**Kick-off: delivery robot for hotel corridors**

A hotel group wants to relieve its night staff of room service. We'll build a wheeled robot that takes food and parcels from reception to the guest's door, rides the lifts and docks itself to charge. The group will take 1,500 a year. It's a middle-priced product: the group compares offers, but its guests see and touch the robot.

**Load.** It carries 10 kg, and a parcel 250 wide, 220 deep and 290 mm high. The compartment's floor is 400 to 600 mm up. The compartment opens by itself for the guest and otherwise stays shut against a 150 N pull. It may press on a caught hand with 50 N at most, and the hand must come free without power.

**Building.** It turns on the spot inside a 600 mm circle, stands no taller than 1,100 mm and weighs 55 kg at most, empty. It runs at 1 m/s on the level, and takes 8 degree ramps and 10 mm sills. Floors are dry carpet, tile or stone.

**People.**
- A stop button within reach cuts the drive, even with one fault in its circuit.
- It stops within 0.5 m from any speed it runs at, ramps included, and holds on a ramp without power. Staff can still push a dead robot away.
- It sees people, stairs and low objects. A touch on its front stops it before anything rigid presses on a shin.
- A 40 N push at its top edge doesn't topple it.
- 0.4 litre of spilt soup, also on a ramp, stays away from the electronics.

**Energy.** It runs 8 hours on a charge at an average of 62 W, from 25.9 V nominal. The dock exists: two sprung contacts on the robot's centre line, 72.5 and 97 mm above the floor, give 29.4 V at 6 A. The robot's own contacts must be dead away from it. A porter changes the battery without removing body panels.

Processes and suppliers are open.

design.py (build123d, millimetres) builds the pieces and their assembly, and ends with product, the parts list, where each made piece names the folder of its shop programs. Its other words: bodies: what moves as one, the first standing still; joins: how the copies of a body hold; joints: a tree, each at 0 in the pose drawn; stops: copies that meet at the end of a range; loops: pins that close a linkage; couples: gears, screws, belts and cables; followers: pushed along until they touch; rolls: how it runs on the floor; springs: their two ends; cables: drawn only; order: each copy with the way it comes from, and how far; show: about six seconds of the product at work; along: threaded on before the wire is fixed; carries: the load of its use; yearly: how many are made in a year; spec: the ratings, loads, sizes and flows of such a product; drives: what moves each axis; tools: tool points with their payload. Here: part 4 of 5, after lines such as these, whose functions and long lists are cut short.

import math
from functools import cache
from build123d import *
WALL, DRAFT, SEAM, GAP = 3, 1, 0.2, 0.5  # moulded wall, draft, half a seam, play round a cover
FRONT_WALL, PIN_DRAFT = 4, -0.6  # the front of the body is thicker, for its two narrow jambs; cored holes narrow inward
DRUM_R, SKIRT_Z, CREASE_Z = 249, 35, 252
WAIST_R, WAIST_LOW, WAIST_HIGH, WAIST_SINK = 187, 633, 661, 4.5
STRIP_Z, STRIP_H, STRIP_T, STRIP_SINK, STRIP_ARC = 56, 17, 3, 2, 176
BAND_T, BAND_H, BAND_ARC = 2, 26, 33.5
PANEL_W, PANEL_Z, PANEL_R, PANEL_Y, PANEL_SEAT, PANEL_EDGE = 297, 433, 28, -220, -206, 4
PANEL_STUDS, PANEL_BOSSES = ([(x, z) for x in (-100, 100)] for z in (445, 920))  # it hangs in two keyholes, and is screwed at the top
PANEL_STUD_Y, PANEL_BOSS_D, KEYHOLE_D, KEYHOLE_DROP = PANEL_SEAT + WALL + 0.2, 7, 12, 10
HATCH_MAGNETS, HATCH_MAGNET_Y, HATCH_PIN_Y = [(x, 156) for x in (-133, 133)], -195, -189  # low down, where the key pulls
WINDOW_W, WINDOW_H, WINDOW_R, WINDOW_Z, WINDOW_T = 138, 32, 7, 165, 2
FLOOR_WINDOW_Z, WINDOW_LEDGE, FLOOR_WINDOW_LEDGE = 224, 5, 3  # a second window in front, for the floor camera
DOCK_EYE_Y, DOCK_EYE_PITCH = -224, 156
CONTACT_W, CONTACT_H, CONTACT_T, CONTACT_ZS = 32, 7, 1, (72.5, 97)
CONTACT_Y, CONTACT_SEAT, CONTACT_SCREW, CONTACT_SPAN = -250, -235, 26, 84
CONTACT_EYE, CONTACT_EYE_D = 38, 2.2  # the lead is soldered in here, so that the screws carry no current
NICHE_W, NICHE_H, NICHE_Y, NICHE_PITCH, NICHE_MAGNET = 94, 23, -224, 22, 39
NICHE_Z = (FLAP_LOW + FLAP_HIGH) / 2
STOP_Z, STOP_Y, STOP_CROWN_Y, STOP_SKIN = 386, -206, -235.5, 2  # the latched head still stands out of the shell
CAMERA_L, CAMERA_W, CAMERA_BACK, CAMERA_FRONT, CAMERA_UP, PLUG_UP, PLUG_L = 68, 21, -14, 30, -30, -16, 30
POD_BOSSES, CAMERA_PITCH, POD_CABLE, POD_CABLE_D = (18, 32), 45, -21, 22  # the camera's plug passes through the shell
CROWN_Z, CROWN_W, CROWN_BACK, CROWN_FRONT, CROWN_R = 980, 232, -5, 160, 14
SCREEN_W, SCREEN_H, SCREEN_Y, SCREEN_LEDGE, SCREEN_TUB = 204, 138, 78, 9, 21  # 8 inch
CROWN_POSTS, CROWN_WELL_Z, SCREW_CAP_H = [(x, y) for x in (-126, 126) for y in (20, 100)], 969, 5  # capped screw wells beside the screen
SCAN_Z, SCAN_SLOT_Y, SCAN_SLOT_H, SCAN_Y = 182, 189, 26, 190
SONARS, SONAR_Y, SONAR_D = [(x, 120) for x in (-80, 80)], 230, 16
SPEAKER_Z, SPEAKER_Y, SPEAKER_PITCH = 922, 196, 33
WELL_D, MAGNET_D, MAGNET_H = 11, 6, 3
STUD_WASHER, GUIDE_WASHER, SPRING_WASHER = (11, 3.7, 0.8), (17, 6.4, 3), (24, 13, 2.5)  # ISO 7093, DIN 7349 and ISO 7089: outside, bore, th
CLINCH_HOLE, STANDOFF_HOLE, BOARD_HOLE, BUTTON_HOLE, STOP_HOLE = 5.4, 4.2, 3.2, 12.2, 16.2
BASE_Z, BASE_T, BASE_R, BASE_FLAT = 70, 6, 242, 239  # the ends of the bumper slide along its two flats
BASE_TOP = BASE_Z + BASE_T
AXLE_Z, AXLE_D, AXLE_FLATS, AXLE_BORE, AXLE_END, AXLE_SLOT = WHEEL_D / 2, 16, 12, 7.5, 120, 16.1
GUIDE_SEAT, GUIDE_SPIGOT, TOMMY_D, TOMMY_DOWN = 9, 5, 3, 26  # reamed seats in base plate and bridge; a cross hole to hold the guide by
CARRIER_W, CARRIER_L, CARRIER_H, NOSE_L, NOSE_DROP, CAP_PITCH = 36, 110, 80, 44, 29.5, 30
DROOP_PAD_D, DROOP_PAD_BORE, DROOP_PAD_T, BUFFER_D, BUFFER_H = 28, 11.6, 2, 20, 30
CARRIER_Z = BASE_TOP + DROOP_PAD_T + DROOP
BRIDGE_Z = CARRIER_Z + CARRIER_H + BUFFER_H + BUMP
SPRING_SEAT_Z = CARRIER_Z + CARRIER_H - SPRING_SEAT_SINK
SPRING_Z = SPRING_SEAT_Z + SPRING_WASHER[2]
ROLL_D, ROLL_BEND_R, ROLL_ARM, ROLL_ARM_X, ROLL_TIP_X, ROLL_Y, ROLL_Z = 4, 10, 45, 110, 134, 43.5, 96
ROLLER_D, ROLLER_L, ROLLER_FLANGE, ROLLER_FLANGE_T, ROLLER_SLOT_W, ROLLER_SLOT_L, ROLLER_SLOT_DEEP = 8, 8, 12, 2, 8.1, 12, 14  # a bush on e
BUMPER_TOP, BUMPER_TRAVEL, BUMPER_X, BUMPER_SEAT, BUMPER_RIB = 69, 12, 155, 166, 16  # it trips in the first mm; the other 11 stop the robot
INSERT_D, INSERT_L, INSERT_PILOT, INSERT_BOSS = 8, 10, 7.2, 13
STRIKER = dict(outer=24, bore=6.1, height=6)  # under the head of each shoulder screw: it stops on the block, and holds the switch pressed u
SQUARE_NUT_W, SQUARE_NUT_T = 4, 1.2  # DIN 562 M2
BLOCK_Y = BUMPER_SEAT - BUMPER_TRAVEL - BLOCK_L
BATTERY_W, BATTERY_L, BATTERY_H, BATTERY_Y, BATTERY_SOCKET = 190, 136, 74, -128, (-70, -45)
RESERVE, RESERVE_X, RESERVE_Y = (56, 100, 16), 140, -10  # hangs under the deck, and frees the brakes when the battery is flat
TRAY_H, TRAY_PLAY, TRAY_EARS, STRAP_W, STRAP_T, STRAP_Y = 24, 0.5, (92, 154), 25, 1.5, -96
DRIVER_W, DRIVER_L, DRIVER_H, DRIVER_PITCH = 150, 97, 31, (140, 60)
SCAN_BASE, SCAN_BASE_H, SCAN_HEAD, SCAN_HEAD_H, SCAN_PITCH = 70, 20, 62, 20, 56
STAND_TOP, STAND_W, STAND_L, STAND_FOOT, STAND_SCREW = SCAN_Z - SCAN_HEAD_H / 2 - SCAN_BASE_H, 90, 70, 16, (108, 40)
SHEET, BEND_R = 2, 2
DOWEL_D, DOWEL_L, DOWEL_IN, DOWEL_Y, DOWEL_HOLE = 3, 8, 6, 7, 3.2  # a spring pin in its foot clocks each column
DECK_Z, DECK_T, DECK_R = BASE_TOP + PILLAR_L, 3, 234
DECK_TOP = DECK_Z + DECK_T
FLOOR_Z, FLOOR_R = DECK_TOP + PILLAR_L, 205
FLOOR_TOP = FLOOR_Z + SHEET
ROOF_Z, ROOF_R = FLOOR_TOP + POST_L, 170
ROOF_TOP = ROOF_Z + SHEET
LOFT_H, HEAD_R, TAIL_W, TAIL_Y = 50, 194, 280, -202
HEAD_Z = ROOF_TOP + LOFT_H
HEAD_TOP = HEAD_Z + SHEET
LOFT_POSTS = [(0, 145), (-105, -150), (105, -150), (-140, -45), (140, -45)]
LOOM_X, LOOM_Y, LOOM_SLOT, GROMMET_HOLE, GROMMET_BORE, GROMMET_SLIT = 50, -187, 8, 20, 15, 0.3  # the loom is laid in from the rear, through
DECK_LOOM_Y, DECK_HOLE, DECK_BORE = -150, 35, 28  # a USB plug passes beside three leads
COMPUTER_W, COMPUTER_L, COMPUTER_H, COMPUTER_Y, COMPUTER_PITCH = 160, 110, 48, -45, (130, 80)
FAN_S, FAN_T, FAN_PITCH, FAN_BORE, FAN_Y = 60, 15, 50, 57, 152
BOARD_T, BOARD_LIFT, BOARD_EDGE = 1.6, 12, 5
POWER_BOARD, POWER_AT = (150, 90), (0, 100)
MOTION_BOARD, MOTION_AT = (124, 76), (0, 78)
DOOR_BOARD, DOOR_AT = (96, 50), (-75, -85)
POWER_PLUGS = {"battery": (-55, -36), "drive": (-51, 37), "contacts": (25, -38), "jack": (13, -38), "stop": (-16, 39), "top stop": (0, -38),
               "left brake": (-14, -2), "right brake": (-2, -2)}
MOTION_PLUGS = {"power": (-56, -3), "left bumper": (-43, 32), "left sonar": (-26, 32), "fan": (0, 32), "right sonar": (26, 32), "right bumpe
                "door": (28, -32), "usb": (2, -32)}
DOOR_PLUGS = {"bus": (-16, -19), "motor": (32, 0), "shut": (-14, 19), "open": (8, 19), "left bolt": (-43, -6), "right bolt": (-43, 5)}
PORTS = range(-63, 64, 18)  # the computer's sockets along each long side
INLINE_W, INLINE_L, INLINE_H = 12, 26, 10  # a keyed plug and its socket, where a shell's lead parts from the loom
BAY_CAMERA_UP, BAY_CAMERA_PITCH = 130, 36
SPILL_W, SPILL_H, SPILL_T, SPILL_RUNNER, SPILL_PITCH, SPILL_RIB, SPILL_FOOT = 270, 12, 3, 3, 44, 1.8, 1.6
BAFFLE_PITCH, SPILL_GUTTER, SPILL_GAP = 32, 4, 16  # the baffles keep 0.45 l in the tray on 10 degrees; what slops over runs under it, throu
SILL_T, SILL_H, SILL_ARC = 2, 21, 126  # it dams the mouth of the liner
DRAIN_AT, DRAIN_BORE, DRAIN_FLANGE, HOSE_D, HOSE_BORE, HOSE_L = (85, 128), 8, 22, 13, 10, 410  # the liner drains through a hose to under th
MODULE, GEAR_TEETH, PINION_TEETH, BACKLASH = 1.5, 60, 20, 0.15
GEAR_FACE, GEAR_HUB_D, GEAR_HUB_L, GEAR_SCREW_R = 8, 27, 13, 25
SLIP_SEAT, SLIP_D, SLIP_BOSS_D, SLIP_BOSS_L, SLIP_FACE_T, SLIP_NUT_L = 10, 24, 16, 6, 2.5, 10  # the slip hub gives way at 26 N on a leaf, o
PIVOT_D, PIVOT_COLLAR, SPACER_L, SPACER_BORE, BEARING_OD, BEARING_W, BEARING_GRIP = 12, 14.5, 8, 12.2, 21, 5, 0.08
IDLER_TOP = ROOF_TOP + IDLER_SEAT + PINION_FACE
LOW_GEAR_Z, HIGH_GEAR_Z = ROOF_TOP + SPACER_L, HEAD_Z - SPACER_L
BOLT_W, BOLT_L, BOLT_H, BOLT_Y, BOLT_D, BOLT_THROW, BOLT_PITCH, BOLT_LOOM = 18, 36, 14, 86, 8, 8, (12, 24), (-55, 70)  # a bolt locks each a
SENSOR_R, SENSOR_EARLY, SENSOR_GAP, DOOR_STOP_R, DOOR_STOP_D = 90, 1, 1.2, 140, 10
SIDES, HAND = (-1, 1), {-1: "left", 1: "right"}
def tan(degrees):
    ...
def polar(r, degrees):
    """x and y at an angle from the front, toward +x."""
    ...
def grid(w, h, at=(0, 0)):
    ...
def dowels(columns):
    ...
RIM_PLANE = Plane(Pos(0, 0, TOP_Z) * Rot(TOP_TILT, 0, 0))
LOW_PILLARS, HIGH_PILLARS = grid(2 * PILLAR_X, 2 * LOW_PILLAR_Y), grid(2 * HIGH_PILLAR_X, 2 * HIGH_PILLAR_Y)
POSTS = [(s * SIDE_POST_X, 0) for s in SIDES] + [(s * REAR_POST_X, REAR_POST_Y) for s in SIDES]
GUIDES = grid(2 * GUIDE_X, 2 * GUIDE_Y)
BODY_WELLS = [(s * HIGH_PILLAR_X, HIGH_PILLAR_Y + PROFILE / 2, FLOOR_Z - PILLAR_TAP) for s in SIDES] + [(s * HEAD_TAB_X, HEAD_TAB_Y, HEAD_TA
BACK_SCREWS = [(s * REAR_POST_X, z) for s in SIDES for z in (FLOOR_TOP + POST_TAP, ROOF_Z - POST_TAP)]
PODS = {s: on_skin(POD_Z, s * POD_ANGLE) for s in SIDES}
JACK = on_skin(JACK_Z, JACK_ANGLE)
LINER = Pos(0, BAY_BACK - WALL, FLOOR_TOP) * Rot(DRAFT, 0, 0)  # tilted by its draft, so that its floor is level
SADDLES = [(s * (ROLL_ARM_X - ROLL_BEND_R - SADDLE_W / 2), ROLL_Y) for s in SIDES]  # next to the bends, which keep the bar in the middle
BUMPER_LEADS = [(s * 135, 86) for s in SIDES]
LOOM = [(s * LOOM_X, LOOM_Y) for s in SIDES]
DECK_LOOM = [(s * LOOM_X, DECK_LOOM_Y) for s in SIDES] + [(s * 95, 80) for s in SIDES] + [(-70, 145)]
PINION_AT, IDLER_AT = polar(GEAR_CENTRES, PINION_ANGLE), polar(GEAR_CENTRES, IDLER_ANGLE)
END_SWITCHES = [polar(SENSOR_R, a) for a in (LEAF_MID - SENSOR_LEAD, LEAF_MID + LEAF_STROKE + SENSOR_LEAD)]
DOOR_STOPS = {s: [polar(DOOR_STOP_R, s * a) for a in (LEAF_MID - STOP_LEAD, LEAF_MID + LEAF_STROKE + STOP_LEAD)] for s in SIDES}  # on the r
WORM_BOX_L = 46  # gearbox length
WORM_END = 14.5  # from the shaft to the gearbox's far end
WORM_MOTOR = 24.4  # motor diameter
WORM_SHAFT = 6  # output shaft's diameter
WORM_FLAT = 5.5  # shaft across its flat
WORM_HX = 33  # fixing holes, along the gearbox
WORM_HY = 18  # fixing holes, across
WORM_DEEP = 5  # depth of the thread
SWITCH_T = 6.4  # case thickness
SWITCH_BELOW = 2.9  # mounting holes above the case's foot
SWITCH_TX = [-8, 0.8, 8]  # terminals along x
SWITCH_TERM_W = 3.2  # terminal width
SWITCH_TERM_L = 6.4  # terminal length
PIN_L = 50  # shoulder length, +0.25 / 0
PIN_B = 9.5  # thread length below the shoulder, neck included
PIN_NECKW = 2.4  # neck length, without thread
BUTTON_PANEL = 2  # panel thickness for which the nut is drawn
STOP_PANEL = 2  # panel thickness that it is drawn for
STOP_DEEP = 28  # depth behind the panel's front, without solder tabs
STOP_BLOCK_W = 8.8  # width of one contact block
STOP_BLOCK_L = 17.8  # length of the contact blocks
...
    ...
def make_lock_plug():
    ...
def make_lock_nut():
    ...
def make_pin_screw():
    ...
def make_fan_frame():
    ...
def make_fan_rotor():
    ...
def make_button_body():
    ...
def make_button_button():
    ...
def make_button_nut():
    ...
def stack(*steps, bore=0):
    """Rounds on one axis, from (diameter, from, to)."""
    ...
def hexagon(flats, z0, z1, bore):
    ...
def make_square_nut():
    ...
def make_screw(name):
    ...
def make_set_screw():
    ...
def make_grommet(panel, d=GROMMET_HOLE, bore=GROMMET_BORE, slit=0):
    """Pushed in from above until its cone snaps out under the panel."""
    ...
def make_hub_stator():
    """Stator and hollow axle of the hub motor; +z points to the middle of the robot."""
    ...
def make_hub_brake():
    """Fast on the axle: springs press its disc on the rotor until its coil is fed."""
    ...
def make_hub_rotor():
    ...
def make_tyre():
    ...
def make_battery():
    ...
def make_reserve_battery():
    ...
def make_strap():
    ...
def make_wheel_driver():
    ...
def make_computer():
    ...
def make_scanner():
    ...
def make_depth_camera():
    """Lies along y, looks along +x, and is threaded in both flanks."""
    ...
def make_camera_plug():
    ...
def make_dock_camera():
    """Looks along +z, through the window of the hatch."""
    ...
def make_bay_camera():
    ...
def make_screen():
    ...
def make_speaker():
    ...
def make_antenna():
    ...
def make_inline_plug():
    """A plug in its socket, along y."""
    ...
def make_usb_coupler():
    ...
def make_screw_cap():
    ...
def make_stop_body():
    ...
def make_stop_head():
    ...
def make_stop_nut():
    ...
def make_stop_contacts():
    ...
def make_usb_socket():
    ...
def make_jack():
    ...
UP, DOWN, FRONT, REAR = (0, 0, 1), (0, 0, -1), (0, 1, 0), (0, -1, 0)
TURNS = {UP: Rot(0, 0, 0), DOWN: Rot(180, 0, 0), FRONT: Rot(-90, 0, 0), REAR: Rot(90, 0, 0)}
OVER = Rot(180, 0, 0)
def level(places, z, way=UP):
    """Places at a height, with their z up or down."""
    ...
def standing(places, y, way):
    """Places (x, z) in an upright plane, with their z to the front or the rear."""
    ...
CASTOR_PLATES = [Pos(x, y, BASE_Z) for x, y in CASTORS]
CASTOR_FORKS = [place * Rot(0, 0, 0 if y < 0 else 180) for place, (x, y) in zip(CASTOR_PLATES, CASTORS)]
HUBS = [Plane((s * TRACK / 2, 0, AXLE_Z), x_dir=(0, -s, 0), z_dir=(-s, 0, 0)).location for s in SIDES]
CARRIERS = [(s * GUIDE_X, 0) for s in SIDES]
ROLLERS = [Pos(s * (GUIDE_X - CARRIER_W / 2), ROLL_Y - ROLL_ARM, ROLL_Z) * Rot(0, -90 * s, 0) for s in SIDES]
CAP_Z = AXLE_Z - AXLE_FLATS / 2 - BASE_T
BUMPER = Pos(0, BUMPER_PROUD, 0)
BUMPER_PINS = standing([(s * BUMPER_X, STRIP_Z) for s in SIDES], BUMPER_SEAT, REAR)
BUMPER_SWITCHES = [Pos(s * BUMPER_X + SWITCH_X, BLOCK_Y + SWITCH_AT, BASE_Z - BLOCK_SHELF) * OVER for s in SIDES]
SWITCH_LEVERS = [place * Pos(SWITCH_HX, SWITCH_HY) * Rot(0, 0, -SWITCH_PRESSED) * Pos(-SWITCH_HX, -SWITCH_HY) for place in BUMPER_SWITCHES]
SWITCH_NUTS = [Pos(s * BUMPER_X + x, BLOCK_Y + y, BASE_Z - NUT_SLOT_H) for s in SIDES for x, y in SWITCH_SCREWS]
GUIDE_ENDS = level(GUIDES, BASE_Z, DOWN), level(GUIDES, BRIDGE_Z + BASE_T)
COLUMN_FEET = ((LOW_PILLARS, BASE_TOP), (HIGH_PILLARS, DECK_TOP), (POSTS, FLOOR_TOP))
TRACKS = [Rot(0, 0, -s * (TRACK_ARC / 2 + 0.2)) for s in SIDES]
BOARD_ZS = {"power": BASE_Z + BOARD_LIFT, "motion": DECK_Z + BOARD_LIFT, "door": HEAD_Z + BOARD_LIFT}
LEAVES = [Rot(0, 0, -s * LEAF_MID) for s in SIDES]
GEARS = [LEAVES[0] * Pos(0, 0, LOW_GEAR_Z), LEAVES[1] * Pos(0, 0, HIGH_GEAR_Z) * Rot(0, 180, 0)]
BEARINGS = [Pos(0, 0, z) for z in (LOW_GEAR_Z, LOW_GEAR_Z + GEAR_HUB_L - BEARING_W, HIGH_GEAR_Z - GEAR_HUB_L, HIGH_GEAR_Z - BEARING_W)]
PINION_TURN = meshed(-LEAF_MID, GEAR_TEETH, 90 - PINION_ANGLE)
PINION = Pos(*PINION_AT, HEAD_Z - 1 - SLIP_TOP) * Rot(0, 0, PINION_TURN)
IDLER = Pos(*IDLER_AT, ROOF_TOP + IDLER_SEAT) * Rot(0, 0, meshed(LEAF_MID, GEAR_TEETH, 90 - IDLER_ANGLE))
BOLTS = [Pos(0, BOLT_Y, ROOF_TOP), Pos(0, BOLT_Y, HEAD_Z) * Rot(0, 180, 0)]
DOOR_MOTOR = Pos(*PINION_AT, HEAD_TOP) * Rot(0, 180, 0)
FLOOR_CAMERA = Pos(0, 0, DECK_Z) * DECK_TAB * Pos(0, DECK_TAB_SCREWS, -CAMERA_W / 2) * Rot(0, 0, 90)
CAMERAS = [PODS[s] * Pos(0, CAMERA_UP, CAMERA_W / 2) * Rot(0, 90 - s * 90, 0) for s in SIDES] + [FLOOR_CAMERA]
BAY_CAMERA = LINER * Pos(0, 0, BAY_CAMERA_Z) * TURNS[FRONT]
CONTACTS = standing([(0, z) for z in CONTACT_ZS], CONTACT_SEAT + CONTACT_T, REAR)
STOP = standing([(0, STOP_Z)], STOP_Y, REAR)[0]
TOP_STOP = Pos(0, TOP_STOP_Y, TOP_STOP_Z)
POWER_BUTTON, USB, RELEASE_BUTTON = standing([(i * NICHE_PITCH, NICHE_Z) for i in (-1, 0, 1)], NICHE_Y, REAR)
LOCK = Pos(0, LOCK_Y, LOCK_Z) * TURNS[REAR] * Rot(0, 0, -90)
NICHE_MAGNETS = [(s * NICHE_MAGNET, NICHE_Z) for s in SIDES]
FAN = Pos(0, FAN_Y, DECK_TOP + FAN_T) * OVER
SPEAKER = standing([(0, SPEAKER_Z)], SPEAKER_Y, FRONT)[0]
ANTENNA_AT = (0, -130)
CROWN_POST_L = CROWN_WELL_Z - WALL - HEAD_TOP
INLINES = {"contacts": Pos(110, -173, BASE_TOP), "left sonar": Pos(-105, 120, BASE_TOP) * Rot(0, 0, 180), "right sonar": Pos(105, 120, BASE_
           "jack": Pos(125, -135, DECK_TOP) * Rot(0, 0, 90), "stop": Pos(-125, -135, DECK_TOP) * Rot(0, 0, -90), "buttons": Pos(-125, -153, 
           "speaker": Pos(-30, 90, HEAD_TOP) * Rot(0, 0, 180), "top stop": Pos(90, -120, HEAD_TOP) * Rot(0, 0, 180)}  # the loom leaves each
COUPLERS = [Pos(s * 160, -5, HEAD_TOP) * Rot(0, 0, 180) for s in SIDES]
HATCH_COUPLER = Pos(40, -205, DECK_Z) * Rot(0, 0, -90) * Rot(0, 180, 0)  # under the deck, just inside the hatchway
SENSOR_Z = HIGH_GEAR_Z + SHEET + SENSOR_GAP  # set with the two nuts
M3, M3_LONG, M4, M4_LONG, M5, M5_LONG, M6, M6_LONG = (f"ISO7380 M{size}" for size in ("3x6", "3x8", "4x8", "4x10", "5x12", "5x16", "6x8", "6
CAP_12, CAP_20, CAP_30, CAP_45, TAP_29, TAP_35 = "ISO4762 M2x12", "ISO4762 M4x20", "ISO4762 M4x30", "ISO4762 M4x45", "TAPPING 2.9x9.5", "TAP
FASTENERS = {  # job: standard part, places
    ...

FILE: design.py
    "rear body": (M4_LONG, standing(BACK_SCREWS, PANEL_SEAT, REAR)),
    "front body": (M4_LONG, [Pos(x, y + FRONT_WALL, z) * TURNS[FRONT] for x, y, z in BODY_WELLS]),
    "panel": (TAP_35, standing(PANEL_BOSSES, PANEL_SEAT + WALL, FRONT)),
    "panel studs": (TAP_35, standing(PANEL_STUDS, PANEL_STUD_Y + STUD_WASHER[2], FRONT)),
    "contacts": (TAP_29, [place * Pos(s * CONTACT_SCREW, 0, 0) * OVER for place in CONTACTS for s in SIDES]),

    "dock camera": (TAP_29, standing([(s * DOCK_EYE_PITCH / 2, WINDOW_Z) for s in SIDES], DOCK_EYE_Y + 2, FRONT)),
    "speaker": (TAP_29, standing(grid(SPEAKER_PITCH, SPEAKER_PITCH, (0, SPEAKER_Z)), SPEAKER_Y - 1, REAR)),
    **{f"pod {s}": (TAP_35, [PODS[s] * Pos(0, u, -FRONT_WALL - 0.02) * OVER for u in POD_BOSSES]) for s in SIDES},
    **{f"camera {s}": (M3_LONG, [PODS[s] * Pos(0, CAMERA_UP + i * CAMERA_PITCH / 2, -FRONT_WALL - 0.02) * OVER for i in SIDES]) for s in SIDES},
}
KINDS = {"ISO7380": "Button screw", "ISO4762": "Cap screw", "TAPPING": "Tapping screw", "CLINCH": "Clinch nut", "STANDOFF": "Board standoff"}


def title(part):
    kind, size = part.split()
    return f"{KINDS[kind]} {size}"


def all_of(part, shape=None):
    """Every copy of one standard part, in the order of the table."""
    shape = shape or make_screw(part)
    return [place * shape for which, places in FASTENERS.values() if which == part for place in places]


def named(*jobs):
    """The names of the copies that do these jobs."""
    count, names = {}, {}
    for job, (part, places) in FASTENERS.items():
        first = count.get(part, 0)
        count[part] = first + len(places)
        names[job] = [f"{title(part)}-{first + k + 1}" for k in range(len(places))]
    return [name for job in jobs for name in names[job]]


def each(places, shape):
    return [place * shape for place in places]


if __name__ == "__main__":
    assembly = Compound(children=[
        Location() * make_rear_base_shell(),  # Rear base shell-1
        Location() * make_front_base_shell(),  # Front base shell-1
        Location() * make_rear_body_shell(),  # Rear body shell-1
        Location() * make_front_body_shell(),  # Front body shell-1
        Location() * make_tall_panel(),  # Tall panel-1
        *each(standing(PANEL_STUDS, PANEL_STUD_Y, FRONT), ring(*STUD_WASHER)),  # Washer M3.5
        RIM_PLANE.location * make_rim(),  # Rim-1
        Location() * make_top_cover(),  # Top cover-1
        *each(level(CROWN_POSTS, CROWN_WELL_Z), make_screw_cap()),  # Screw cap
        *each(PODS.values(), make_pod()),  # Pod
        *each([Pos(0, 0, (WAIST_LOW + WAIST_HIGH) / 2) * Rot(0, 0, s * (90 + i * (BAND_ARC / 2 + 0.2))) for i in (1, -1) for s in SIDES], make_waist_band()),  # Waist band
        Location() * make_hatch(),  # Hatch-1
        *each([Location(), Pos(0, 0, FLOOR_WINDOW_Z - WINDOW_Z) * Rot(0, 0, 180)], make_window()),  # Window
        Location() * make_switch_cover(),  # Switch cover-1
        Location() * make_stop_cover(),  # Stop cover-1
        *each([place * Pos(0, 0, STRIP_Z) for place in (Rot(0, 0, 180), BUMPER)], make_rub_strip()),  # Rub strip
        *each(CONTACTS, make_contact()),  # Charging contact
        BUMPER * make_bumper(),  # Bumper-1
        *each(level([(s * BUMPER_X, BLOCK_Y) for s in SIDES], BASE_Z), make_bumper_block()),  # Bumper block
        *each(BUMPER_PINS, make_bumper_spring()),  # Bumper spring
        *each(BUMPER_PINS, make_pin_screw()),  # Shoulder screw
        *each([place * Pos(0, 0, PIN_L - STRIKER["height"]) for place in BUMPER_PINS], make_striker()),  # Striker
        *each(BUMPER_PINS, stack((INSERT_D, -INSERT_L, 0), bore=5)),  # Insert M5
        *each(BUMPER_SWITCHES, make_switch_case()),  # Bumper switch
        *each(SWITCH_LEVERS, make_switch_lever()),  # Bumper switch lever
        *each(BUMPER_SWITCHES, make_switch_terminals()),  # Bumper switch terminals
        *each(SWITCH_NUTS, make_square_nut()),  # Square nut M2
        Pos(0, 0, BASE_Z) * make_base_plate(),  # Base plate-1
        *each(level(BUMPER_LEADS, BASE_TOP), make_grommet(BASE_T)),  # Base grommet
        *each(CASTOR_PLATES, make_castor_plate()),  # Castor plate
        *each(CASTOR_FORKS, make_castor_fork()),  # Castor fork
        *each(CASTOR_FORKS, make_castor_wheel()),  # Castor wheel
        *each(level(GUIDES, BASE_TOP - GUIDE_SPIGOT), make_guide()),  # Guide
        *each(sum(GUIDE_ENDS, []), ring(*GUIDE_WASHER)),  # Washer M6
        *each(level(GUIDES, BASE_TOP), make_droop_pad()),  # Droop pad
        *each([place * Rot(0, 0, 90 - 90 * s) for place, s in zip(level(CARRIERS, CARRIER_Z), SIDES)], make_carrier()),  # Wheel carrier
        *each(level(GUIDES, SPRING_SEAT_Z, DOWN) + level(GUIDES, CARRIER_Z), make_guide_bush()),  # Guide bush
        *each(level(GUIDES, SPRING_SEAT_Z), ring(*SPRING_WASHER)),  # Washer M12
        *each(level(CARRIERS, CARRIER_Z + CARRIER_H), stack((BUFFER_D, 0, BUFFER_H), (6, -12, 0))),  # Bump stop
        *each(level(CARRIERS, CAP_Z), make_axle_cap()),  # Axle cap
        *each(HUBS, make_hub_stator()),  # Hub motor stator
        *each(HUBS, make_hub_brake()),  # Hub motor brake
        *each(HUBS, make_hub_rotor()),  # Hub motor rotor
        *each(HUBS, make_tyre()),  # Hub motor tyre
        *each(level(GUIDES, SPRING_Z), make_wheel_spring()),  # Wheel spring
        Pos(0, ROLL_Y, ROLL_Z) * make_roll_bar(),  # Anti-roll bar-1
        *each(ROLLERS, stack((ROLLER_FLANGE, 0, ROLLER_FLANGE_T), (ROLLER_D, ROLLER_FLANGE_T - ROLLER_L, 0), bore=ROLL_D + 0.04)),  # Roller bush
        *each(level(SADDLES, ROLL_Z) + level(SADDLES, ROLL_Z, DOWN), make_saddle()),  # Bar saddle
        Pos(0, 0, BRIDGE_Z) * make_bridge(),  # Bridge-1
        Pos(0, 0, BRIDGE_Z + BASE_T) * make_wheel_driver(),  # Wheel driver-1
        Pos(0, BATTERY_Y, BASE_TOP) * make_battery_tray(),  # Battery tray-1
        Pos(0, BATTERY_Y, BASE_TOP + SHEET) * make_battery(),  # Battery-1
        Pos(0, STRAP_Y, BASE_Z) * make_strap(),  # Battery strap-1
        Pos(*POWER_AT, BOARD_ZS["power"]) * make_power_board(),  # Power board-1
        Pos(0, SCAN_Y, BASE_TOP) * make_scanner_stand(),  # Scanner stand-1
        Pos(0, SCAN_Y, STAND_TOP) * make_scanner(),  # Laser scanner-1
        *each(level(LOW_PILLARS, BASE_TOP) + level(HIGH_PILLARS, DECK_TOP), make_pillar()),  # Pillar
        *each([place for feet, z in COLUMN_FEET for place in level(dowels(feet), z + DOWEL_IN - DOWEL_L)], ring(DOWEL_D, 1.8, DOWEL_L)),  # Spring pin
        Pos(0, 0, DECK_Z) * make_deck(),  # Deck-1
        *each(level(DECK_LOOM, DECK_TOP), make_grommet(DECK_T, DECK_HOLE, DECK_BORE)),  # Deck grommet
        Pos(0, COMPUTER_Y, DECK_TOP) * make_computer(),  # Computer-1
        Pos(RESERVE_X, RESERVE_Y, DECK_Z) * make_reserve_battery(),  # Reserve battery-1
        Pos(*MOTION_AT, BOARD_ZS["motion"]) * make_motion_board(),  # Motion board-1
        FAN * make_fan_frame(),  # Fan frame-1
        FAN * make_fan_rotor(),  # Fan rotor-1
        Pos(0, 0, FLOOR_Z) * make_floor_plate(),  # Floor plate-1
        *each([p for z in (FLOOR_TOP, ROOF_TOP, HEAD_TOP) for p in level(LOOM, z)] + level([BOLT_LOOM], HEAD_TOP), make_grommet(SHEET, slit=GROMMET_SLIT)),  # Grommet
        *each(level(POSTS, FLOOR_TOP), make_post()),  # Post
        *each([Pos(0, 0, z) * track * Rot(0, over, 0) for z, over in ((FLOOR_TOP, 0), (HEAD_Z, 180)) for track in TRACKS], make_track()),  # Door track
        LINER * make_liner(),  # Bay liner-1
        Pos(0, 0, FLOOR_TOP + SILL_H / 2) * make_sill(),  # Bay sill-1
        Pos(*DRAIN_AT, FLOOR_TOP) * make_drain_spigot(),  # Drain spigot-1
        Pos(*DRAIN_AT, FLOOR_Z - HOSE_L) * ring(HOSE_D, HOSE_BORE, HOSE_L),  # Drain hose-1
        Pos(0, 0, FLOOR_TOP + WALL + SPILL_RUNNER) * make_spill_tray(),  # Spill tray-1
        BAY_CAMERA * make_bay_camera(),  # Bay camera-1
        Pos(0, 0, ROOF_Z) * make_roof_plate(),  # Roof plate-1
        *each(level(LOFT_POSTS, ROOF_TOP), hexagon(8, 0, LOFT_H, 5)),  # Standoff M5
        *each(level(DOOR_STOPS[-1], ROOF_TOP) + level(DOOR_STOPS[1], HEAD_Z, DOWN), stack((DOOR_STOP_D, 0, 10), (4, -6, 0))),  # Door stop
        *each(BOLTS, make_bolt_case()),  # Door bolt case
        *each(BOLTS, make_bolt()),  # Door bolt
        Pos(0, 0, ROOF_TOP) * make_pivot(),  # Door pivot-1
        *each([Pos(0, 0, LOW_GEAR_Z + GEAR_HUB_L), Pos(0, 0, HIGH_GEAR_Z)], make_pivot_spacer()),  # Pivot spacer
        *each([place * Pos(0, 0, BEARING_W) for place in BEARINGS[::2]], make_bearing_spacer()),  # Bearing spacer
        *each(BEARINGS, ring(14.9, PIVOT_D, BEARING_W)),  # Bearing inner ring
        *each(BEARINGS, ring(BEARING_OD, 15.1, BEARING_W)),  # Bearing outer ring
        *each(GEARS, make_door_gear()),  # Door gear
        *each([gear * Pos(0, 0, -SHEET) for gear in GEARS], make_door_arm()),  # Door arm
        *each(LEAVES, make_leaf()),  # Door leaf
        Pos(*IDLER_AT, ROOF_TOP) * make_idler_pin(),  # Idler pin-1
        Pos(*IDLER_AT, IDLER_TOP) * make_idler_spacer(),  # Idler spacer-1
        *each([PINION, IDLER], make_door_pinion()),  # Door pinion
        PINION * make_slip_hub(),  # Slip hub-1
        PINION * make_slip_nut(),  # Slip hub nut-1
        PINION * Pos(WORM_FLAT - WORM_SHAFT / 2 + 5, 0, SLIP_SCREW_Z) * Rot(0, 90, 0) * make_set_screw(),  # Set screw M4x5-1
        Pos(0, 0, HEAD_Z) * make_head_plate(),  # Head plate-1
        DOOR_MOTOR * make_worm_gearbox(),  # Door motor gearbox-1
        DOOR_MOTOR * make_worm_motor(),  # Door motor can-1
        DOOR_MOTOR * make_worm_tags(),  # Door motor tags-1
        Pos(*PINION_AT, HEAD_TOP) * Rot(0, 0, PINION_TURN) * OVER * make_worm_shaft(),  # Door motor shaft-1
        *each(level(END_SWITCHES, SENSOR_Z), stack((8, 0, 30))),  # End switch
        *each(level(END_SWITCHES, HEAD_TOP) + level(END_SWITCHES, HEAD_Z, DOWN), hexagon(13, 0, 4, 8)),  # Thin nut M8
        Pos(*DOOR_AT, BOARD_ZS["door"]) * make_door_board(),  # Door board-1
        Pos(*ANTENNA_AT, HEAD_TOP) * make_antenna(),  # Antenna-1
        *each(level(CROWN_POSTS, HEAD_TOP), hexagon(7, 0, CROWN_POST_L, 4)),  # Standoff M4
        Pos(0, SCREEN_Y, CROWN_Z - WALL) * make_screen(),  # Touch screen-1
        SPEAKER * make_speaker(),  # Speaker-1
        *each(CAMERAS, make_depth_camera()),  # Depth camera
        *each([camera * Pos(CAMERA_BACK, PLUG_UP - CAMERA_UP, 0) for camera in CAMERAS], make_camera_plug()),  # Camera plug
        *each([*COUPLERS, HATCH_COUPLER], make_usb_coupler()),  # USB coupler
        *each(INLINES.values(), make_inline_plug()),  # Inline plug
        *each(standing(SONARS, SONAR_Y, FRONT), stack((SONAR_D + 3, 0, 2), (SONAR_D, -18, 0))),  # Sonar
        *each(standing(SONARS, SONAR_Y - WALL, REAR), hexagon(19, 0, 3, SONAR_D)),  # Sonar nut
        standing([(0, WINDOW_Z)], DOCK_EYE_Y, REAR)[0] * make_dock_camera(),  # Docking camera-1
        LOCK * make_lock_barrel(),  # Lock barrel-1
        LOCK * make_lock_plug(),  # Lock plug-1
        LOCK * make_lock_nut(),  # Lock nut-1
        *each([STOP, TOP_STOP], make_stop_body()),  # Stop button body
        *each([STOP, TOP_STOP], make_stop_head()),  # Stop button head
        *each([p * Pos(0, 0, STOP_PANEL - WALL) for p in (STOP, TOP_STOP)], make_stop_nut()),  # Stop button nut
        *each([STOP, TOP_STOP], make_stop_contacts()),  # Stop button contacts
        *each([POWER_BUTTON, RELEASE_BUTTON], make_button_body()),  # Push button body
        *each([POWER_BUTTON, RELEASE_BUTTON], make_button_button()),  # Push button cap
        *each([p * Pos(0, 0, BUTTON_PANEL - WALL) for p in (POWER_BUTTON, RELEASE_BUTTON)], make_button_nut()),  # Push button nut
        USB * make_usb_socket(),  # Debug socket-1
        USB * Pos(0, 0, BUTTON_PANEL - WALL) * make_button_nut(),  # Debug socket nut-1
        JACK * make_jack(),  # Charging jack-1
        JACK * hexagon(10, -WALL - 2.03, -WALL - 0.03, 8),  # Charging jack nut-1
        *each([p for way in (FRONT, REAR) for p in standing(HATCH_MAGNETS, HATCH_MAGNET_Y, way) + standing(NICHE_MAGNETS, NICHE_Y, way)], stack((MAGNET_D, 0, MAGNET_H))),  # Magnet
        *all_of("CLINCH M4", stack((7.9, 0, 2), (CLINCH_HOLE, -0.9, 0), bore=4)),  # Clinch nut M4
        *all_of("STANDOFF M3x12", stack((STANDOFF_HOLE, 0, BOARD_LIFT), bore=3)),  # Board standoff M3x12
        *all_of(M3),  # Button screw M3x6
        *all_of(M3_LONG),  # Button screw M3x8
        *all_of(M4),  # Button screw M4x8
        *all_of(M4_LONG),  # Button screw M4x10
        *all_of(M5),  # Button screw M5x12
        *all_of(M5_LONG),  # Button screw M5x16
        *all_of(M6),  # Button screw M6x8
        *all_of(M6_LONG),  # Button screw M6x16
        *all_of(CAP_12),  # Cap screw M2x12
        *all_of(CAP_20),  # Cap screw M4x20
        *all_of(CAP_30),  # Cap screw M4x30
        *all_of(CAP_45),  # Cap screw M4x45
        *all_of(TAP_29),  # Tapping screw 2.9x9.5
        *all_of(TAP_35),  # Tapping screw 3.5x13
    ])


# ---------------------------------------------------------------- wiring
def lead(d, colour, *corners, first=()):
    """A cable along straight runs, each corner bent to four diameters; `first` are points on a moving body before them."""
    points = [Vector(c) for c in corners]
    ways = [(b - a).normalized() for a, b in zip(points, points[1:])]
    room = [(b - a).length * (0.95 if k in (0, len(ways) - 1) else 0.48) for k, (a, b) in enumerate(zip(points, points[1:]))]
    through = [(points[0], ways[0])]
    for k, corner in enumerate(points[1:-1]):
        reach = min(4 * d * max(tan(ways[k].get_angle(ways[k + 1]) / 2), 0.3), room[k], room[k + 1])
        through += [(corner - ways[k] * reach, ways[k]), (corner + ways[k + 1] * reach, ways[k + 1])]
    through.append((points[-1], ways[-1]))
    return {"d": d, "finish": f"{colour} rubber", "through": [*first, *(["frame", [round(v, 2) for v in p], [round(v, 4) for v in w]] for p, w in through)]}


def plug(name, socket, z):
    """The run from a socket of a board straight up to z."""
    at, sockets = {"power": (POWER_AT, POWER_PLUGS), "motion": (MOTION_AT, MOTION_PLUGS), "door": (DOOR_AT, DOOR_PLUGS)}[name]
    x, y = at[0] + sockets[socket][0], at[1] + sockets[socket][1]
    return [(x, y, BOARD_ZS[name] + BOARD_T), (x, y, z)]

def riser(grommet, quarter, z0, z1):
    """An upright run through one quarter of a grommet."""
    x, y = grid(5.6, 5.6, grommet)[quarter]
    return [(x, y, z0), (x, y, z1)]


def port(k, s, out=26):
    """The run out of a socket of the computer, at its rear (-1) or its front (1)."""
    y = COMPUTER_Y + s * (COMPUTER_L / 2 + 2)
    return [(PORTS[k], y, DECK_TOP + 24), (PORTS[k], y + s * out, DECK_TOP + 24)]


def climb(k, side, quarter, z):
    """From a rear socket of the computer up the hump behind the bay, to z."""
    return [*port(k, -1), (PORTS[k], port(k, -1)[1][1], 405), *riser(LOOM[side], quarter, 440, z)]


def point(place, x=0, y=0, z=0):
    return tuple((place * Pos(x, y, z)).position)


def wheel_lead(s, body):
    socket = (s * 42, -DRIVER_L / 2 - 6, BRIDGE_Z + BASE_T + 14)
    loop = [[body, [s * AXLE_END, 0, AXLE_Z], [-s, 0, 0]], [body, [s * (AXLE_END - 22), 0, AXLE_Z + 22], [0, 0, 1]]]  # it bows as the wheel rises
    return lead(6, "black", (s * 103, -12, BRIDGE_Z - 10), (s * 103, -12, 240), (s * 103, -92, 240), (s * 42, -92, socket[2]), socket, first=loop)


def inline(place, end, out=24, x=0):
    """The run out of an inline plug, on the loom's side (1) or the shell's (-1)."""
    return [point(place, x, end * (INLINE_L / 2 + reach), INLINE_H / 2) for reach in (0, out)]


def brake_lead(s):
    """Two cores of the motor's lead go on from its plug to the power board."""
    x, y = s * 51, -DRIVER_L / 2 - 6
    return lead(2.4, "brown", (x, y, DRIVER_SOCKET_Z), (x, y - 16, DRIVER_SOCKET_Z), (x, y - 16, 170 + 3 * s), *plug("power", f"{'right' if s > 0 else 'left'} brake", 170 + 3 * s)[::-1])


def contact_lead(k, colour):
    x, z, high = CONTACT_EYE, CONTACT_ZS[k], 90 + 20 * k
    return lead(2.5, colour, (x, CONTACT_SEAT + CONTACT_T, z), (x, CONTACT_SEAT + 9, z), (x, CONTACT_SEAT + 9, high), (80, -212, high), *inline(INLINES["contacts"], -1, 20, 5 * k - 2.5)[::-1])


def camera_leads(s):
    """The loom's lead to a coupler on the head plate, and the short one that comes with the shell."""
    x, side = s * POD_CABLE, (s + 1) // 2
    inside, edge = point(PODS[s], x, PLUG_UP, -15), polar(HEAD_R + 4.5, s * 84)
    return [lead(3.5, "black", *climb(7 * side, side, 1 + 2 * side, 908), (s * 125, -172, 908), *inline(COUPLERS[side], 1, 80)[::-1]),
            lead(3.5, "black", *inline(COUPLERS[side], -1), (s * 172, 50, 912), (*edge, 912), (*edge, 872), (*inside[:2], 846), inside, point(PODS[s], x, PLUG_UP, CAMERA_W / 2 - 7))]


def bumper_lead(s):
    side = (s + 1) // 2
    tab, hole, low = point(BUMPER_SWITCHES[side], SWITCH_TX[1], 2.2 - SWITCH_BELOW - SWITCH_TERM_L, (SWITCH_T + SWITCH_TERM_W) / 2), BUMPER_LEADS[side], SKIRT_Z + 6
    return lead(2.4, "grey", tab, (*tab[:2], low), (*hole, low), (*hole, 200), *riser(DECK_LOOM[2 + side], 1 + 2 * side, 245, 312), *plug("motion", f"{'right' if side else 'left'} bumper", 312)[::-1])


def bolt_lead(s):
    """Out between the two arms, and up through the head plate."""
    side = (s + 1) // 2
    case, high = BOLTS[side], 924 - 10 * side
    out = point(case, 0, 6 - BOLT_L / 2 + 5 * side, BOLT_H + 9)
    return lead(2.4, "red", point(case, 0, 6 - BOLT_L / 2 + 5 * side, BOLT_H), out, *riser(BOLT_LOOM, 3 * side, out[2], high), *plug("door", f"{HAND[s]} bolt", high)[::-1])


def sonar_leads(s):
    """The loom's lead, and the sonar's own, whose loop lets the shell stand 200 away while it is plugged in."""
    side, name = (s + 1) // 2, f"{'right' if s > 0 else 'left'} sonar"
    x, z = SONARS[side]
    at = riser(DECK_LOOM[2 + side], 3 - 2 * side, BASE_TOP + INLINE_H / 2, 322)
    return [lead(3, "grey", *inline(INLINES[name], 1, 10), *at, *plug("motion", name, 322)[::-1]),
            lead(3, "grey", (x, SONAR_Y - 18, z), (x, 172, z), (x, 172, 226), (s * 105, 157, 226), *inline(INLINES[name], -1)[::-1])]


STOP_TAB = (-STOP_BLOCK_W / 2, 0.8 * STOP_TERM_W - STOP_BLOCK_L / 2)
DOCK_LOOP = [["hatch", [-40, DOCK_EYE_Y + 2, WINDOW_Z], [0, 1, 0]], ["hatch", [-40, DOCK_EYE_Y + 22, WINDOW_Z + 20], [0, 0, 1]]]
BATTERY_PLUG = (BATTERY_SOCKET[0], BATTERY_Y + BATTERY_SOCKET[1])
DRIVER_FRONT, DRIVER_SOCKET_Z = DRIVER_L / 2 + 6, BRIDGE_Z + BASE_T + 14
OVER_DRIVER = (BRIDGE_Z + BASE_T + DRIVER_H + DECK_Z) / 2  # four leads pass between the driver and the deck
# Rails: battery 25.9 V, 30 A -> fuse 15 A -> start relay -> drive relay -> bridging relay, 16 A each -> wheel driver (12 A) -> hub motors, each by one lead with phases, Hall sensors, encoder and brake.
#   The driver's capacitors fill through 22 ohms (1.3 A) across the bridging relay, which the controller then closes, and opens at each stop.
#   Start relay and drive relay each break the whole line. The driver's rail is clamped and sensed, which shows a welded contact.
#   Charge 29.4 V: contacts, 6 A -> charge relay -> diodes, or jack, 3 A -> diode; then fuse 10 A -> battery. The relay is closed at rest, so a flat robot charges,
#   and the diodes keep the contacts dead away from it; a bleeder on each input drains what they leak. Dock and jack are sensed; the controller opens the relay before it leaves.
#   Battery -> fuse 5 A -> main relay -> the 12 V, 5 A converter, and the door board (logic, end switches, and two bolts, moved by pulses of 0.17 A).
#   The power button pulls the main relay in and the controller holds it. It lets go at a long press, once the bay is empty, and at 22 V, which leaves charge for the wheel release.
#   12 V, 3.1 A and 4.3 at peaks -> computer (15 W; its sockets feed scanner, cameras, screen and speaker) and motion board (3.3 V logic, sonars on RS485, fan).
# The two stop buttons are wired in series, in two channels. One feeds the start relay's coil and the door motor's bridge (limited to 0.36 A; a shunt tells of a pinch, and it reverses).
#   The other feeds the drive relay's coil and the controller's switch for the two brakes (0.3 A each, held at half voltage). Either cuts the wheels; the computer stays on.
#   On slopes over 3 degrees, which the gyro's accelerometer tells, the controller keeps to 0.5 m/s: down 10 degrees the brakes then take 0.15 m.
#   The battery tops up the reserve battery through a diode and a resistor.
#   Battery, a charger in the jack, or the reserve, each by a diode -> fuse 2 A -> wheel release -> brakes: they are free only while it is held, with the robot on or off and the stop button in or out.
# The bolts are thrown only on shut leaves, and stay as they are without power. A leaf that has halted on a hand, by the stop button or for want of power, is pushed open against the slip hub.
# Bumper switches are held shut at rest, so a knock, a slipped switch and a broken lead all stop the robot. They go to inputs of the motion board,
#   which commands wheel driver and door board over CAN. The floor camera watches for stairs and low things.
# Each lead of a shell parts at an inline plug, a coupler or a socket: reached through the hatchway, from above before the next shell goes on, or by its loop.
cables = [
    lead(6, "red", (*BATTERY_PLUG, BASE_TOP + SHEET + BATTERY_H + 4), (*BATTERY_PLUG, 184), (BATTERY_PLUG[0], -30, 184), *plug("power", "battery", 140)[::-1]),  # battery
    lead(6, "red", *plug("power", "drive", DRIVER_SOCKET_Z), (-42, DRIVER_FRONT, DRIVER_SOCKET_Z)),  # wheel driver's supply
    wheel_lead(-1, "left suspension"), wheel_lead(1, "right suspension"), brake_lead(-1), brake_lead(1),
    contact_lead(0, "black"), contact_lead(1, "red"),
    lead(5, "red", *inline(INLINES["contacts"], 1, 40), (106, -48, 100), (POWER_PLUGS["contacts"][0], -10, 116), *plug("power", "contacts", 116)[::-1]),  # charging contacts
    lead(4, "black", point(JACK, z=-13), point(JACK, z=-45), *inline(INLINES["jack"], -1, 40)[::-1]),  # charging jack
    lead(4, "black", *inline(INLINES["jack"], 1), (76, -141, 314), *riser(DECK_LOOM[1], 3, 314, 246), (30, -DRIVER_FRONT, OVER_DRIVER), *plug("power", "jack", OVER_DRIVER)[::-1]),
    lead(4, "red", *plug("power", "computer", 244), *riser(DECK_LOOM[3], 0, 244, DECK_TOP + 24), *port(7, 1)[::-1]),  # computer's supply
    lead(5.5, "grey", *plug("power", "control", 230), *riser(DECK_LOOM[2], 2, 230, 334), *plug("motion", "power", 334)[::-1]),  # motion board's supply, relay commands
    lead(4, "yellow", point(STOP, *STOP_TAB, -STOP_DEEP - STOP_TERM_L), point(STOP, *STOP_TAB, -60), (-168, -135, STOP_Z + STOP_TAB[1]), *inline(INLINES["stop"], -1, 30)[::-1]),  # stop button
    lead(4, "yellow", *inline(INLINES["stop"], 1), (-76, -141, 318), *riser(DECK_LOOM[0], 3, 318, 252), (-40, -DRIVER_FRONT, OVER_DRIVER), *plug("power", "stop", OVER_DRIVER)[::-1]),
    lead(4, "yellow", point(TOP_STOP, *STOP_TAB, -STOP_DEEP - STOP_TERM_L), point(TOP_STOP, *STOP_TAB, -60), (56, -150, 893), (56, -83, 891),
         *inline(INLINES["top stop"], -1)[::-1]),  # top stop button: its loop lets the cover stand 120 up while it is plugged in
    lead(4, "yellow", *inline(INLINES["top stop"], 1, 30), (90, -163, 928), *riser(LOOM[1], 2, 928, 374), *riser(DECK_LOOM[1], 2, 360, 238), (5, -DRIVER_FRONT, OVER_DRIVER),
         *plug("power", "top stop", OVER_DRIVER)[::-1]),
    lead(2.5, "red", (RESERVE_X, RESERVE_Y + RESERVE[1] / 2, OVER_DRIVER), (RESERVE_X, 64, OVER_DRIVER), *plug("power", "reserve", OVER_DRIVER)[::-1]),  # reserve battery
    lead(3, "red", point(POWER_BUTTON, z=-23), point(POWER_BUTTON, z=-50), (-150, -160, NICHE_Z), *inline(INLINES["buttons"], -1, x=-2.5)[::-1]),  # power button
    lead(3, "grey", point(RELEASE_BUTTON, z=-23), point(RELEASE_BUTTON, z=-42), (NICHE_PITCH, -182, 350), (-156, -164, 350), *inline(INLINES["buttons"], -1, 28, 2.5)[::-1]),  # wheel release
    lead(4, "red", *inline(INLINES["buttons"], 1), (-76, -153, 308), *riser(DECK_LOOM[0], 0, 308, 243), (-20, -DRIVER_FRONT, OVER_DRIVER), *plug("power", "buttons", OVER_DRIVER)[::-1]),
    lead(3.5, "black", point(USB, z=-16), point(USB, z=-50), *port(4, -1)[::-1]),  # debug socket
    lead(4, "blue", (42, DRIVER_FRONT, DRIVER_SOCKET_Z), (42, 84, DRIVER_SOCKET_Z), *riser(DECK_LOOM[3], 2, DRIVER_SOCKET_Z, 334), *plug("motion", "driver", 334)[::-1]),  # CAN to the wheel driver
    lead(3.5, "black", *plug("motion", "usb", DECK_TOP + 24), *port(4, 1, 14)[::-1]),  # motion board to computer
    bumper_lead(-1), bumper_lead(1), *sonar_leads(-1), *sonar_leads(1),
    lead(3.5, "black", *[point(FLOOR_CAMERA, CAMERA_BACK - 6.5, PLUG_UP - CAMERA_UP + PLUG_L / 2 + out) for out in (0, 41)], *riser(DECK_LOOM[4], 1, 240, 346), (PORTS[1], 70, 346),
         *port(1, 1)[::-1]),  # floor camera
    lead(3.5, "black", (0, SCAN_Y - SCAN_BASE / 2, STAND_TOP + 10), (0, 110, STAND_TOP + 10), *riser(DECK_LOOM[2], 0, STAND_TOP + 10, DECK_TOP + 24), *port(0, 1)[::-1]),  # scanner
    lead(3.5, "black", (-20, -202, 205), (95, -202, 205), (95, -202, 238), (-45, -205, 238), *inline(HATCH_COUPLER, -1, 72)[::-1], first=DOCK_LOOP),  # docking camera: its loop lets the hatch stand 250 away while it is unplugged
    lead(3.5, "black", *inline(HATCH_COUPLER, 1, 32), (85, -165, 232), *riser(DECK_LOOM[1], 0, 232, DECK_TOP + 24), *port(5, -1, 22)[::-1]),
    lead(2.4, "red", (0, FAN_Y - FAN_S / 2 + 0.7, DECK_TOP + FAN_T), (0, FAN_Y - FAN_S / 2 + 0.7, 312), *plug("motion", "fan", 312)[::-1]),  # fan
    lead(5, "blue", *plug("motion", "door", 352), (-40, -110, 420), *riser(LOOM[0], 3, 440, 935), *plug("door", "bus", 935)[::-1]),  # door board: supply and CAN
    lead(3, "red", point(DOOR_MOTOR, -70, WORM_MOTOR * 0.33, -12.5), point(DOOR_MOTOR, -88, WORM_MOTOR * 0.33, -12.5), point(DOOR_MOTOR, -88, WORM_MOTOR * 0.33, -40),
         *plug("door", "motor", HEAD_TOP + 40)[::-1]),  # door motor
    *[lead(3, "grey", (*at, SENSOR_Z + 30), (*at, 931 + 12 * k), *plug("door", end, 931 + 12 * k)[::-1]) for k, (end, at) in enumerate(zip(("shut", "open"), END_SWITCHES))],
    bolt_lead(-1), bolt_lead(1),
    lead(3.2, "white", *climb(2, 0, 2, 925), (-30, 10, 925), *inline(INLINES["speaker"], 1)[::-1]),  # speaker
    lead(3.2, "white", *inline(INLINES["speaker"], -1), point(SPEAKER, z=-40), point(SPEAKER, z=-18)),
    *camera_leads(-1), *camera_leads(1),
    lead(4.5, "black", *climb(6, 1, 1, 936), (0, SCREEN_Y, 936), (0, SCREEN_Y, CROWN_Z - WALL - 12)),  # touch screen
    lead(3, "black", *climb(1, 0, 0, 916), (-20, ANTENNA_AT[1], 916), (-20, ANTENNA_AT[1], HEAD_TOP + 12)),  # antenna
    lead(3.5, "black", *climb(3, 1, 0, 700), point(BAY_CAMERA, 0, 50, -7), point(BAY_CAMERA, 0, 13, -7)),  # bay camera
]


# ---------------------------------------------------------------- the product
def made(name, material, finish, **more):
    return {name: {"folder": name.lower().replace(" ", "_").replace("-", "_"), "material": material, "finish": finish, **more}}


def unit(what, *parts):
    """The parts of a bought unit, from (name, material, finish, grams, threads...)."""
    return {name: {"bought": what, "material": material, "finish": finish, "grams": grams, **({"threads": threads} if threads else {})}
            for name, material, finish, grams, *threads in parts}


def thread(d, z0, z1, at=(0, 0), male=False, pitch=None):
    return {"male": male, "d": d, "pitch": pitch or {3: 0.5, 4: 0.7, 5: 0.8, 6: 1}[d], "from": [*at, z0], "to": [*at, z1]}


def copies(name, *numbers):
    return [f"{name}-{n}" for n in numbers]


def some(name, count):
    return copies(name, *range(1, count + 1))


def spot(place, x=0, y=0, z=0):
    return [round(v, 3) for v in (place * Pos(x, y, z)).position]


def way(place, x=0, y=0, z=1):
    return [round(a - b, 5) for a, b in zip((place * Pos(x, y, z)).position, place.position)]


def put(names, toward, travel=30):
    return {"put": [names] if isinstance(names, str) else names, "from": list(toward), "travel": travel}


def fit(job, travel=30):
    """The step that brings the fasteners of a job in along their axis; clinch parts come in from the far side of their sheet."""
    part, places = FASTENERS[job]
    return put(named(job), way(places[0], z=-1 if part.startswith("STANDOFF") else 1), travel)


def built(name, steps, toward, travel):
    return [{"group": name, "steps": steps}, put(f"@{name}", toward, travel)]


WHITE, GREY, ZINC = "#f1efec plastic", "#8b90ab paint", "zinc steel"
SHEET_STEEL, SHEET_ALLOY = "galvanised steel DX51D", "aluminium 5052-H32"
GEAR_RATIO = GEAR_TEETH / PINION_TEETH
PAYLOAD_AT = [0, -BAFFLE_PITCH, FLOOR_TOP + WALL + SPILL_RUNNER + SPILL_H]
BOLTED, UNBOLTED = ({f"{side} bolt": at for side in HAND.values()} for at in (0, BOLT_THROW))
CASTOR_NAMES = ["rear left", "front left", "rear right", "front right"]

pieces = {
    **made("Rear base shell", "ABS", WHITE), **made("Front base shell", "ABS", WHITE), **made("Bumper", "ABS", WHITE),
    **made("Rear body shell", "ABS", GREY), **made("Front body shell", "ABS", GREY), **made("Tall panel", "ABS", GREY), **made("Door leaf", "ABS", GREY),
    **made("Rim", "ABS", "black plastic"), **made("Top cover", "ABS", "#d5d8dc plastic"), **made("Pod", "ABS", "#d9d6dc plastic", inside="black plastic"),
    **made("Waist band", "PC", "#3f9ab8 plastic"), **made("Hatch", "ABS", WHITE), **made("Window", "PC", "black plastic"), **made("Switch cover", "ABS", WHITE),
    **made("Stop cover", "TPE", "#c4121f plastic"), **made("Rub strip", "rubber EPDM", "#0b45d0 plastic"), **made("Charging contact", "brass C260", "nickel"),
    **made("Bumper block", "acetal (POM)", "black plastic"), **made("Bumper spring", "stainless steel 304", "stainless steel"), **made("Striker", "aluminium 6061-T6", "aluminium"),
    **made("Anti-roll bar", "alloy steel 42CrMo4", "blackened steel"), **made("Bar saddle", "acetal (POM)", "black plastic"),
    **made("Base plate", "structural steel S355", ZINC, threads=[thread(d, 0, BASE_T, at) for d, places in BASE_TAPPED.items() for at in places]),
    **made("Guide", "hardened shaft steel", "ground steel"), **made("Droop pad", "rubber NR", "black rubber"),
    **made("Wheel carrier", "aluminium 6061-T6", "aluminium"), **made("Axle cap", "structural steel S355", ZINC), **made("Wheel spring", "spring steel", "blackened steel"),
    **made("Bridge", "structural steel S355", ZINC), **made("Battery tray", SHEET_STEEL, ZINC), **made("Scanner stand", SHEET_STEEL, ZINC),
    **made("Pillar", "aluminium 6063-T6", "aluminium"), **made("Post", "aluminium 6063-T6", "aluminium"), **made("Deck", SHEET_STEEL, ZINC),
    **made("Floor plate", SHEET_STEEL, ZINC), **made("Door arm", SHEET_STEEL, ZINC),
    **made("Roof plate", SHEET_ALLOY, "aluminium"), **made("Head plate", SHEET_ALLOY, "aluminium"),  # light at the top, to keep the centre of mass low
    **made("Bay liner", "ABS", WHITE), **made("Bay sill", "ABS", WHITE), **made("Spill tray", "PP", "dark grey plastic"), **made("Door track", "acetal (POM)", "black plastic"),
    **made("Door gear", "acetal (POM)", "white plastic"), **made("Door pinion", "brass C360", "brass"), **made("Door pivot", "stainless steel 303", "stainless steel"),
    **made("Idler pin", "steel C45", "blackened steel"), **made("Idler spacer", "aluminium 6061-T6", "aluminium"), **made("Pivot spacer", "aluminium 6061-T6", "aluminium"),
    **made("Bearing spacer", "aluminium 6061-T6", "aluminium"),
    **made("Power board", "FR4", "green"), **made("Motion board", "FR4", "green"), **made("Door board", "FR4", "green"),
    **unit("hub servo motor 5.5 inch, 24 V 150 W, 5 N m, with 1024-line encoder, Hall sensors and spring-applied brake 24 V 7 W, holding 6 N m, sliding 5 N m",
           ("Hub motor stator", "steel", "steel", 1700), ("Hub motor brake", "steel", "steel", 580),
           ("Hub motor rotor", "aluminium", "black paint", 1200), ("Hub motor tyre", "rubber", "black rubber", 300)),
    **unit("swivel castor, top plate 60 x 60, 50 x 20 rubber, 40 kg", ("Castor plate", ZINC, ZINC, 86), ("Castor fork", ZINC, ZINC, 93), ("Castor wheel", "rubber", "#24507e plastic", 33)),
    **unit("linear ball bush 12 x 21 x 30, standard, 410 N", ("Guide bush", "bearing steel", "ground steel", 32)),
    **unit("thick-walled flanged plain bush 4 x 8 x 8, flange 12 x 2, plastic", ("Roller bush", "filled pa6 with solid lubricant", "dark grey plastic", 0.5)),
    **unit("rubber buffer 20 x 30, one stud M6", ("Bump stop", "rubber", "black rubber", 18, thread(6, 0, -12, male=True))),
    **unit("rubber buffer 10 x 10, one stud M4", ("Door stop", "rubber", "black rubber", 2, thread(4, 0, -6, male=True))),
    **unit("shoulder screw 6 x 50, M5, 12.9", ("Shoulder screw", "alloy steel 12.9", "blackened steel", 14.8, thread(5, -PIN_NECKW, -PIN_B, male=True))),
    **unit("self-tapping threaded insert M5, outside 8 x 1, 10 long", ("Insert M5", "brass", "brass", 2.2, thread(INSERT_D, 0, -INSERT_L, male=True, pitch=-1), thread(5, 0, -INSERT_L))),
    **unit("subminiature microswitch with lever, 20 x 10, 5 A, solder", ("Bumper switch", "pbt", "black plastic", 1.3),
           ("Bumper switch lever", "stainless steel 301", "stainless steel", 0.15), ("Bumper switch terminals", "brass", "silver-plated", 0.28)),
    **unit("two-axis hub servo driver 24 V, 2 x 15 A, CAN", ("Wheel driver", "aluminium", "black paint", 430)),
    **unit("lithium-ion battery pack 7S8P 25.9 V 28 Ah, 30 A, with protection board, thermistor and handle", ("Battery", "pvc", "#2a6fd0 plastic", 3570)),
    **unit("lithium-ion battery pack 7S1P 25.9 V 0.8 Ah, 1 A, with protection board, self-adhesive", ("Reserve battery", "pvc", "#2a6fd0 plastic", 170)),
    **unit("hook-and-loop strap 25 mm", ("Battery strap", "webbing", "black fabric", 20)),
    **unit("2D laser scanner 25 m, USB, 5 V 2.5 W", ("Laser scanner", "pc", "black plastic", 190, *[thread(3, 0, 6, at) for at in grid(SCAN_PITCH, SCAN_PITCH)])),
    **unit("fanless embedded computer 12 V 15 W, with Wi-Fi and 4G", ("Computer", "aluminium", "dark grey paint", 1100, *[thread(4, 0, 7, at) for at in grid(*COMPUTER_PITCH)])),
    **unit("axial fan 60 x 60 x 15, 12 V 1.6 W, 28 m3/h", ("Fan frame", "pbt, glass-filled", "black plastic", 24.4), ("Fan rotor", "pbt, glass-filled", "dark grey plastic", 16.8)),
    **unit("push-in rubber grommet for a 20 mm hole, 20 x 15, 6 mm panel", ("Base grommet", "rubber", "black rubber", 2.4)),
    **unit("push-in rubber grommet for a 35 mm hole, 35 x 28, 3 mm panel", ("Deck grommet", "rubber", "black rubber", 4.5)),
    **unit("slit push-in rubber grommet for a 20 mm hole, 20 x 15, 2 mm panel", ("Grommet", "rubber", "black rubber", 1.8)),
    **unit("flanged hose tail for solvent cement, hose 10 mm", ("Drain spigot", "abs", "white plastic", 1.5)),
    **unit("silicone hose 10 x 13, 410 long", ("Drain hose", "silicone", "white rubber", 26)),
    **unit("USB camera module 5 V 1 W, with LED", ("Bay camera", "abs", "black plastic", 20, *[thread(3, 0, -7, (s * BAY_CAMERA_PITCH / 2, 0)) for s in SIDES])),
    **unit("hexagon standoff M5 x 50, steel", ("Standoff M5", ZINC, ZINC, 14, thread(5, 0, 14), thread(5, LOFT_H, LOFT_H - 14))),
    **unit("hexagon standoff M4 x 80, steel", ("Standoff M4", ZINC, ZINC, 19, thread(4, 0, 10), thread(4, CROWN_POST_L, CROWN_POST_L - 10))),
    **unit("worm gear motor 24 V 10 rpm, 1 N m, 46 x 32, shaft 6 mm",
           ("Door motor gearbox", "zinc alloy", "zinc alloy", 95, *[thread(3, 0, -WORM_DEEP, at) for at in grid(WORM_HX, WORM_HY, (WORM_END - WORM_BOX_L / 2, 0))]),
           ("Door motor can", "nickel steel", "nickel", 52), ("Door motor tags", "brass", "brass", 0.22), ("Door motor shaft", "steel", "steel", 8.6)),
    **unit("friction slip hub 24 mm, bore 6, seat 10, with disc springs, set to 1.5 N m",
           ("Slip hub", "steel", "blackened steel", 25, thread(SLIP_SEAT, -1, -SLIP_NUT_L - 2, male=True, pitch=0.75),
            {**thread(4, 0, 0), "from": [SLIP_BOSS_D / 2, 0, SLIP_SCREW_Z], "to": [WORM_SHAFT / 2, 0, SLIP_SCREW_Z]}),
           ("Slip hub nut", "steel", "blackened steel", 16, thread(SLIP_SEAT, -SLIP_NUT_L / 2, -SLIP_NUT_L, pitch=0.75))),
    **unit("bistable solenoid bolt 24 V 4 W, thrown and drawn back by pulses and held by a magnet, bolt 8 mm, throw 8, holds 500 N",
           ("Door bolt case", ZINC, ZINC, 42, *[thread(3, 0, 5, at) for at in grid(*BOLT_PITCH)]), ("Door bolt", "steel", "steel", 13)),
    **unit("inductive proximity switch M8 x 30, 2 mm, NPN, 10 to 30 V", ("End switch", "stainless steel 304", "stainless steel", 12, thread(8, 0, 30, male=True, pitch=1))),
    **unit("Wi-Fi and 4G antenna, self-adhesive", ("Antenna", "abs", "black plastic", 45)),
    **unit("8 inch touch screen 1280 x 800, USB-C, 5 V 4 W", ("Touch screen", "glass", "black glass", 420)),
    **unit("voice speaker, square frame 40 mm, 4 ohm 3 W", ("Speaker", ZINC, "black paint", 44)),
    **unit("USB depth camera 5 V 2 W", ("Depth camera", "aluminium", "aluminium", 70,
                                        *[thread(3, i * CAMERA_W / 2, i * (CAMERA_W / 2 - 7), (0, s * CAMERA_PITCH / 2)) for s in SIDES for i in SIDES])),
    **unit("USB-C plug, right-angled", ("Camera plug", "pvc", "black plastic", 6)),
    **unit("USB-C coupler, in a self-adhesive clip", ("USB coupler", "pvc", "black plastic", 6)),
    **unit("inline plug and socket, 4 poles, 9 A, keyed and latched, in a self-adhesive clip", ("Inline plug", "pa6", "white plastic", 4)),
    **unit("square nut DIN 562 M2", ("Square nut M2", ZINC, ZINC, 0.12, thread(2, 0, SQUARE_NUT_T, pitch=0.4))),
    **unit("spring pin ISO 8752, 3 x 8", ("Spring pin", "spring steel", "blackened steel", 0.3)),
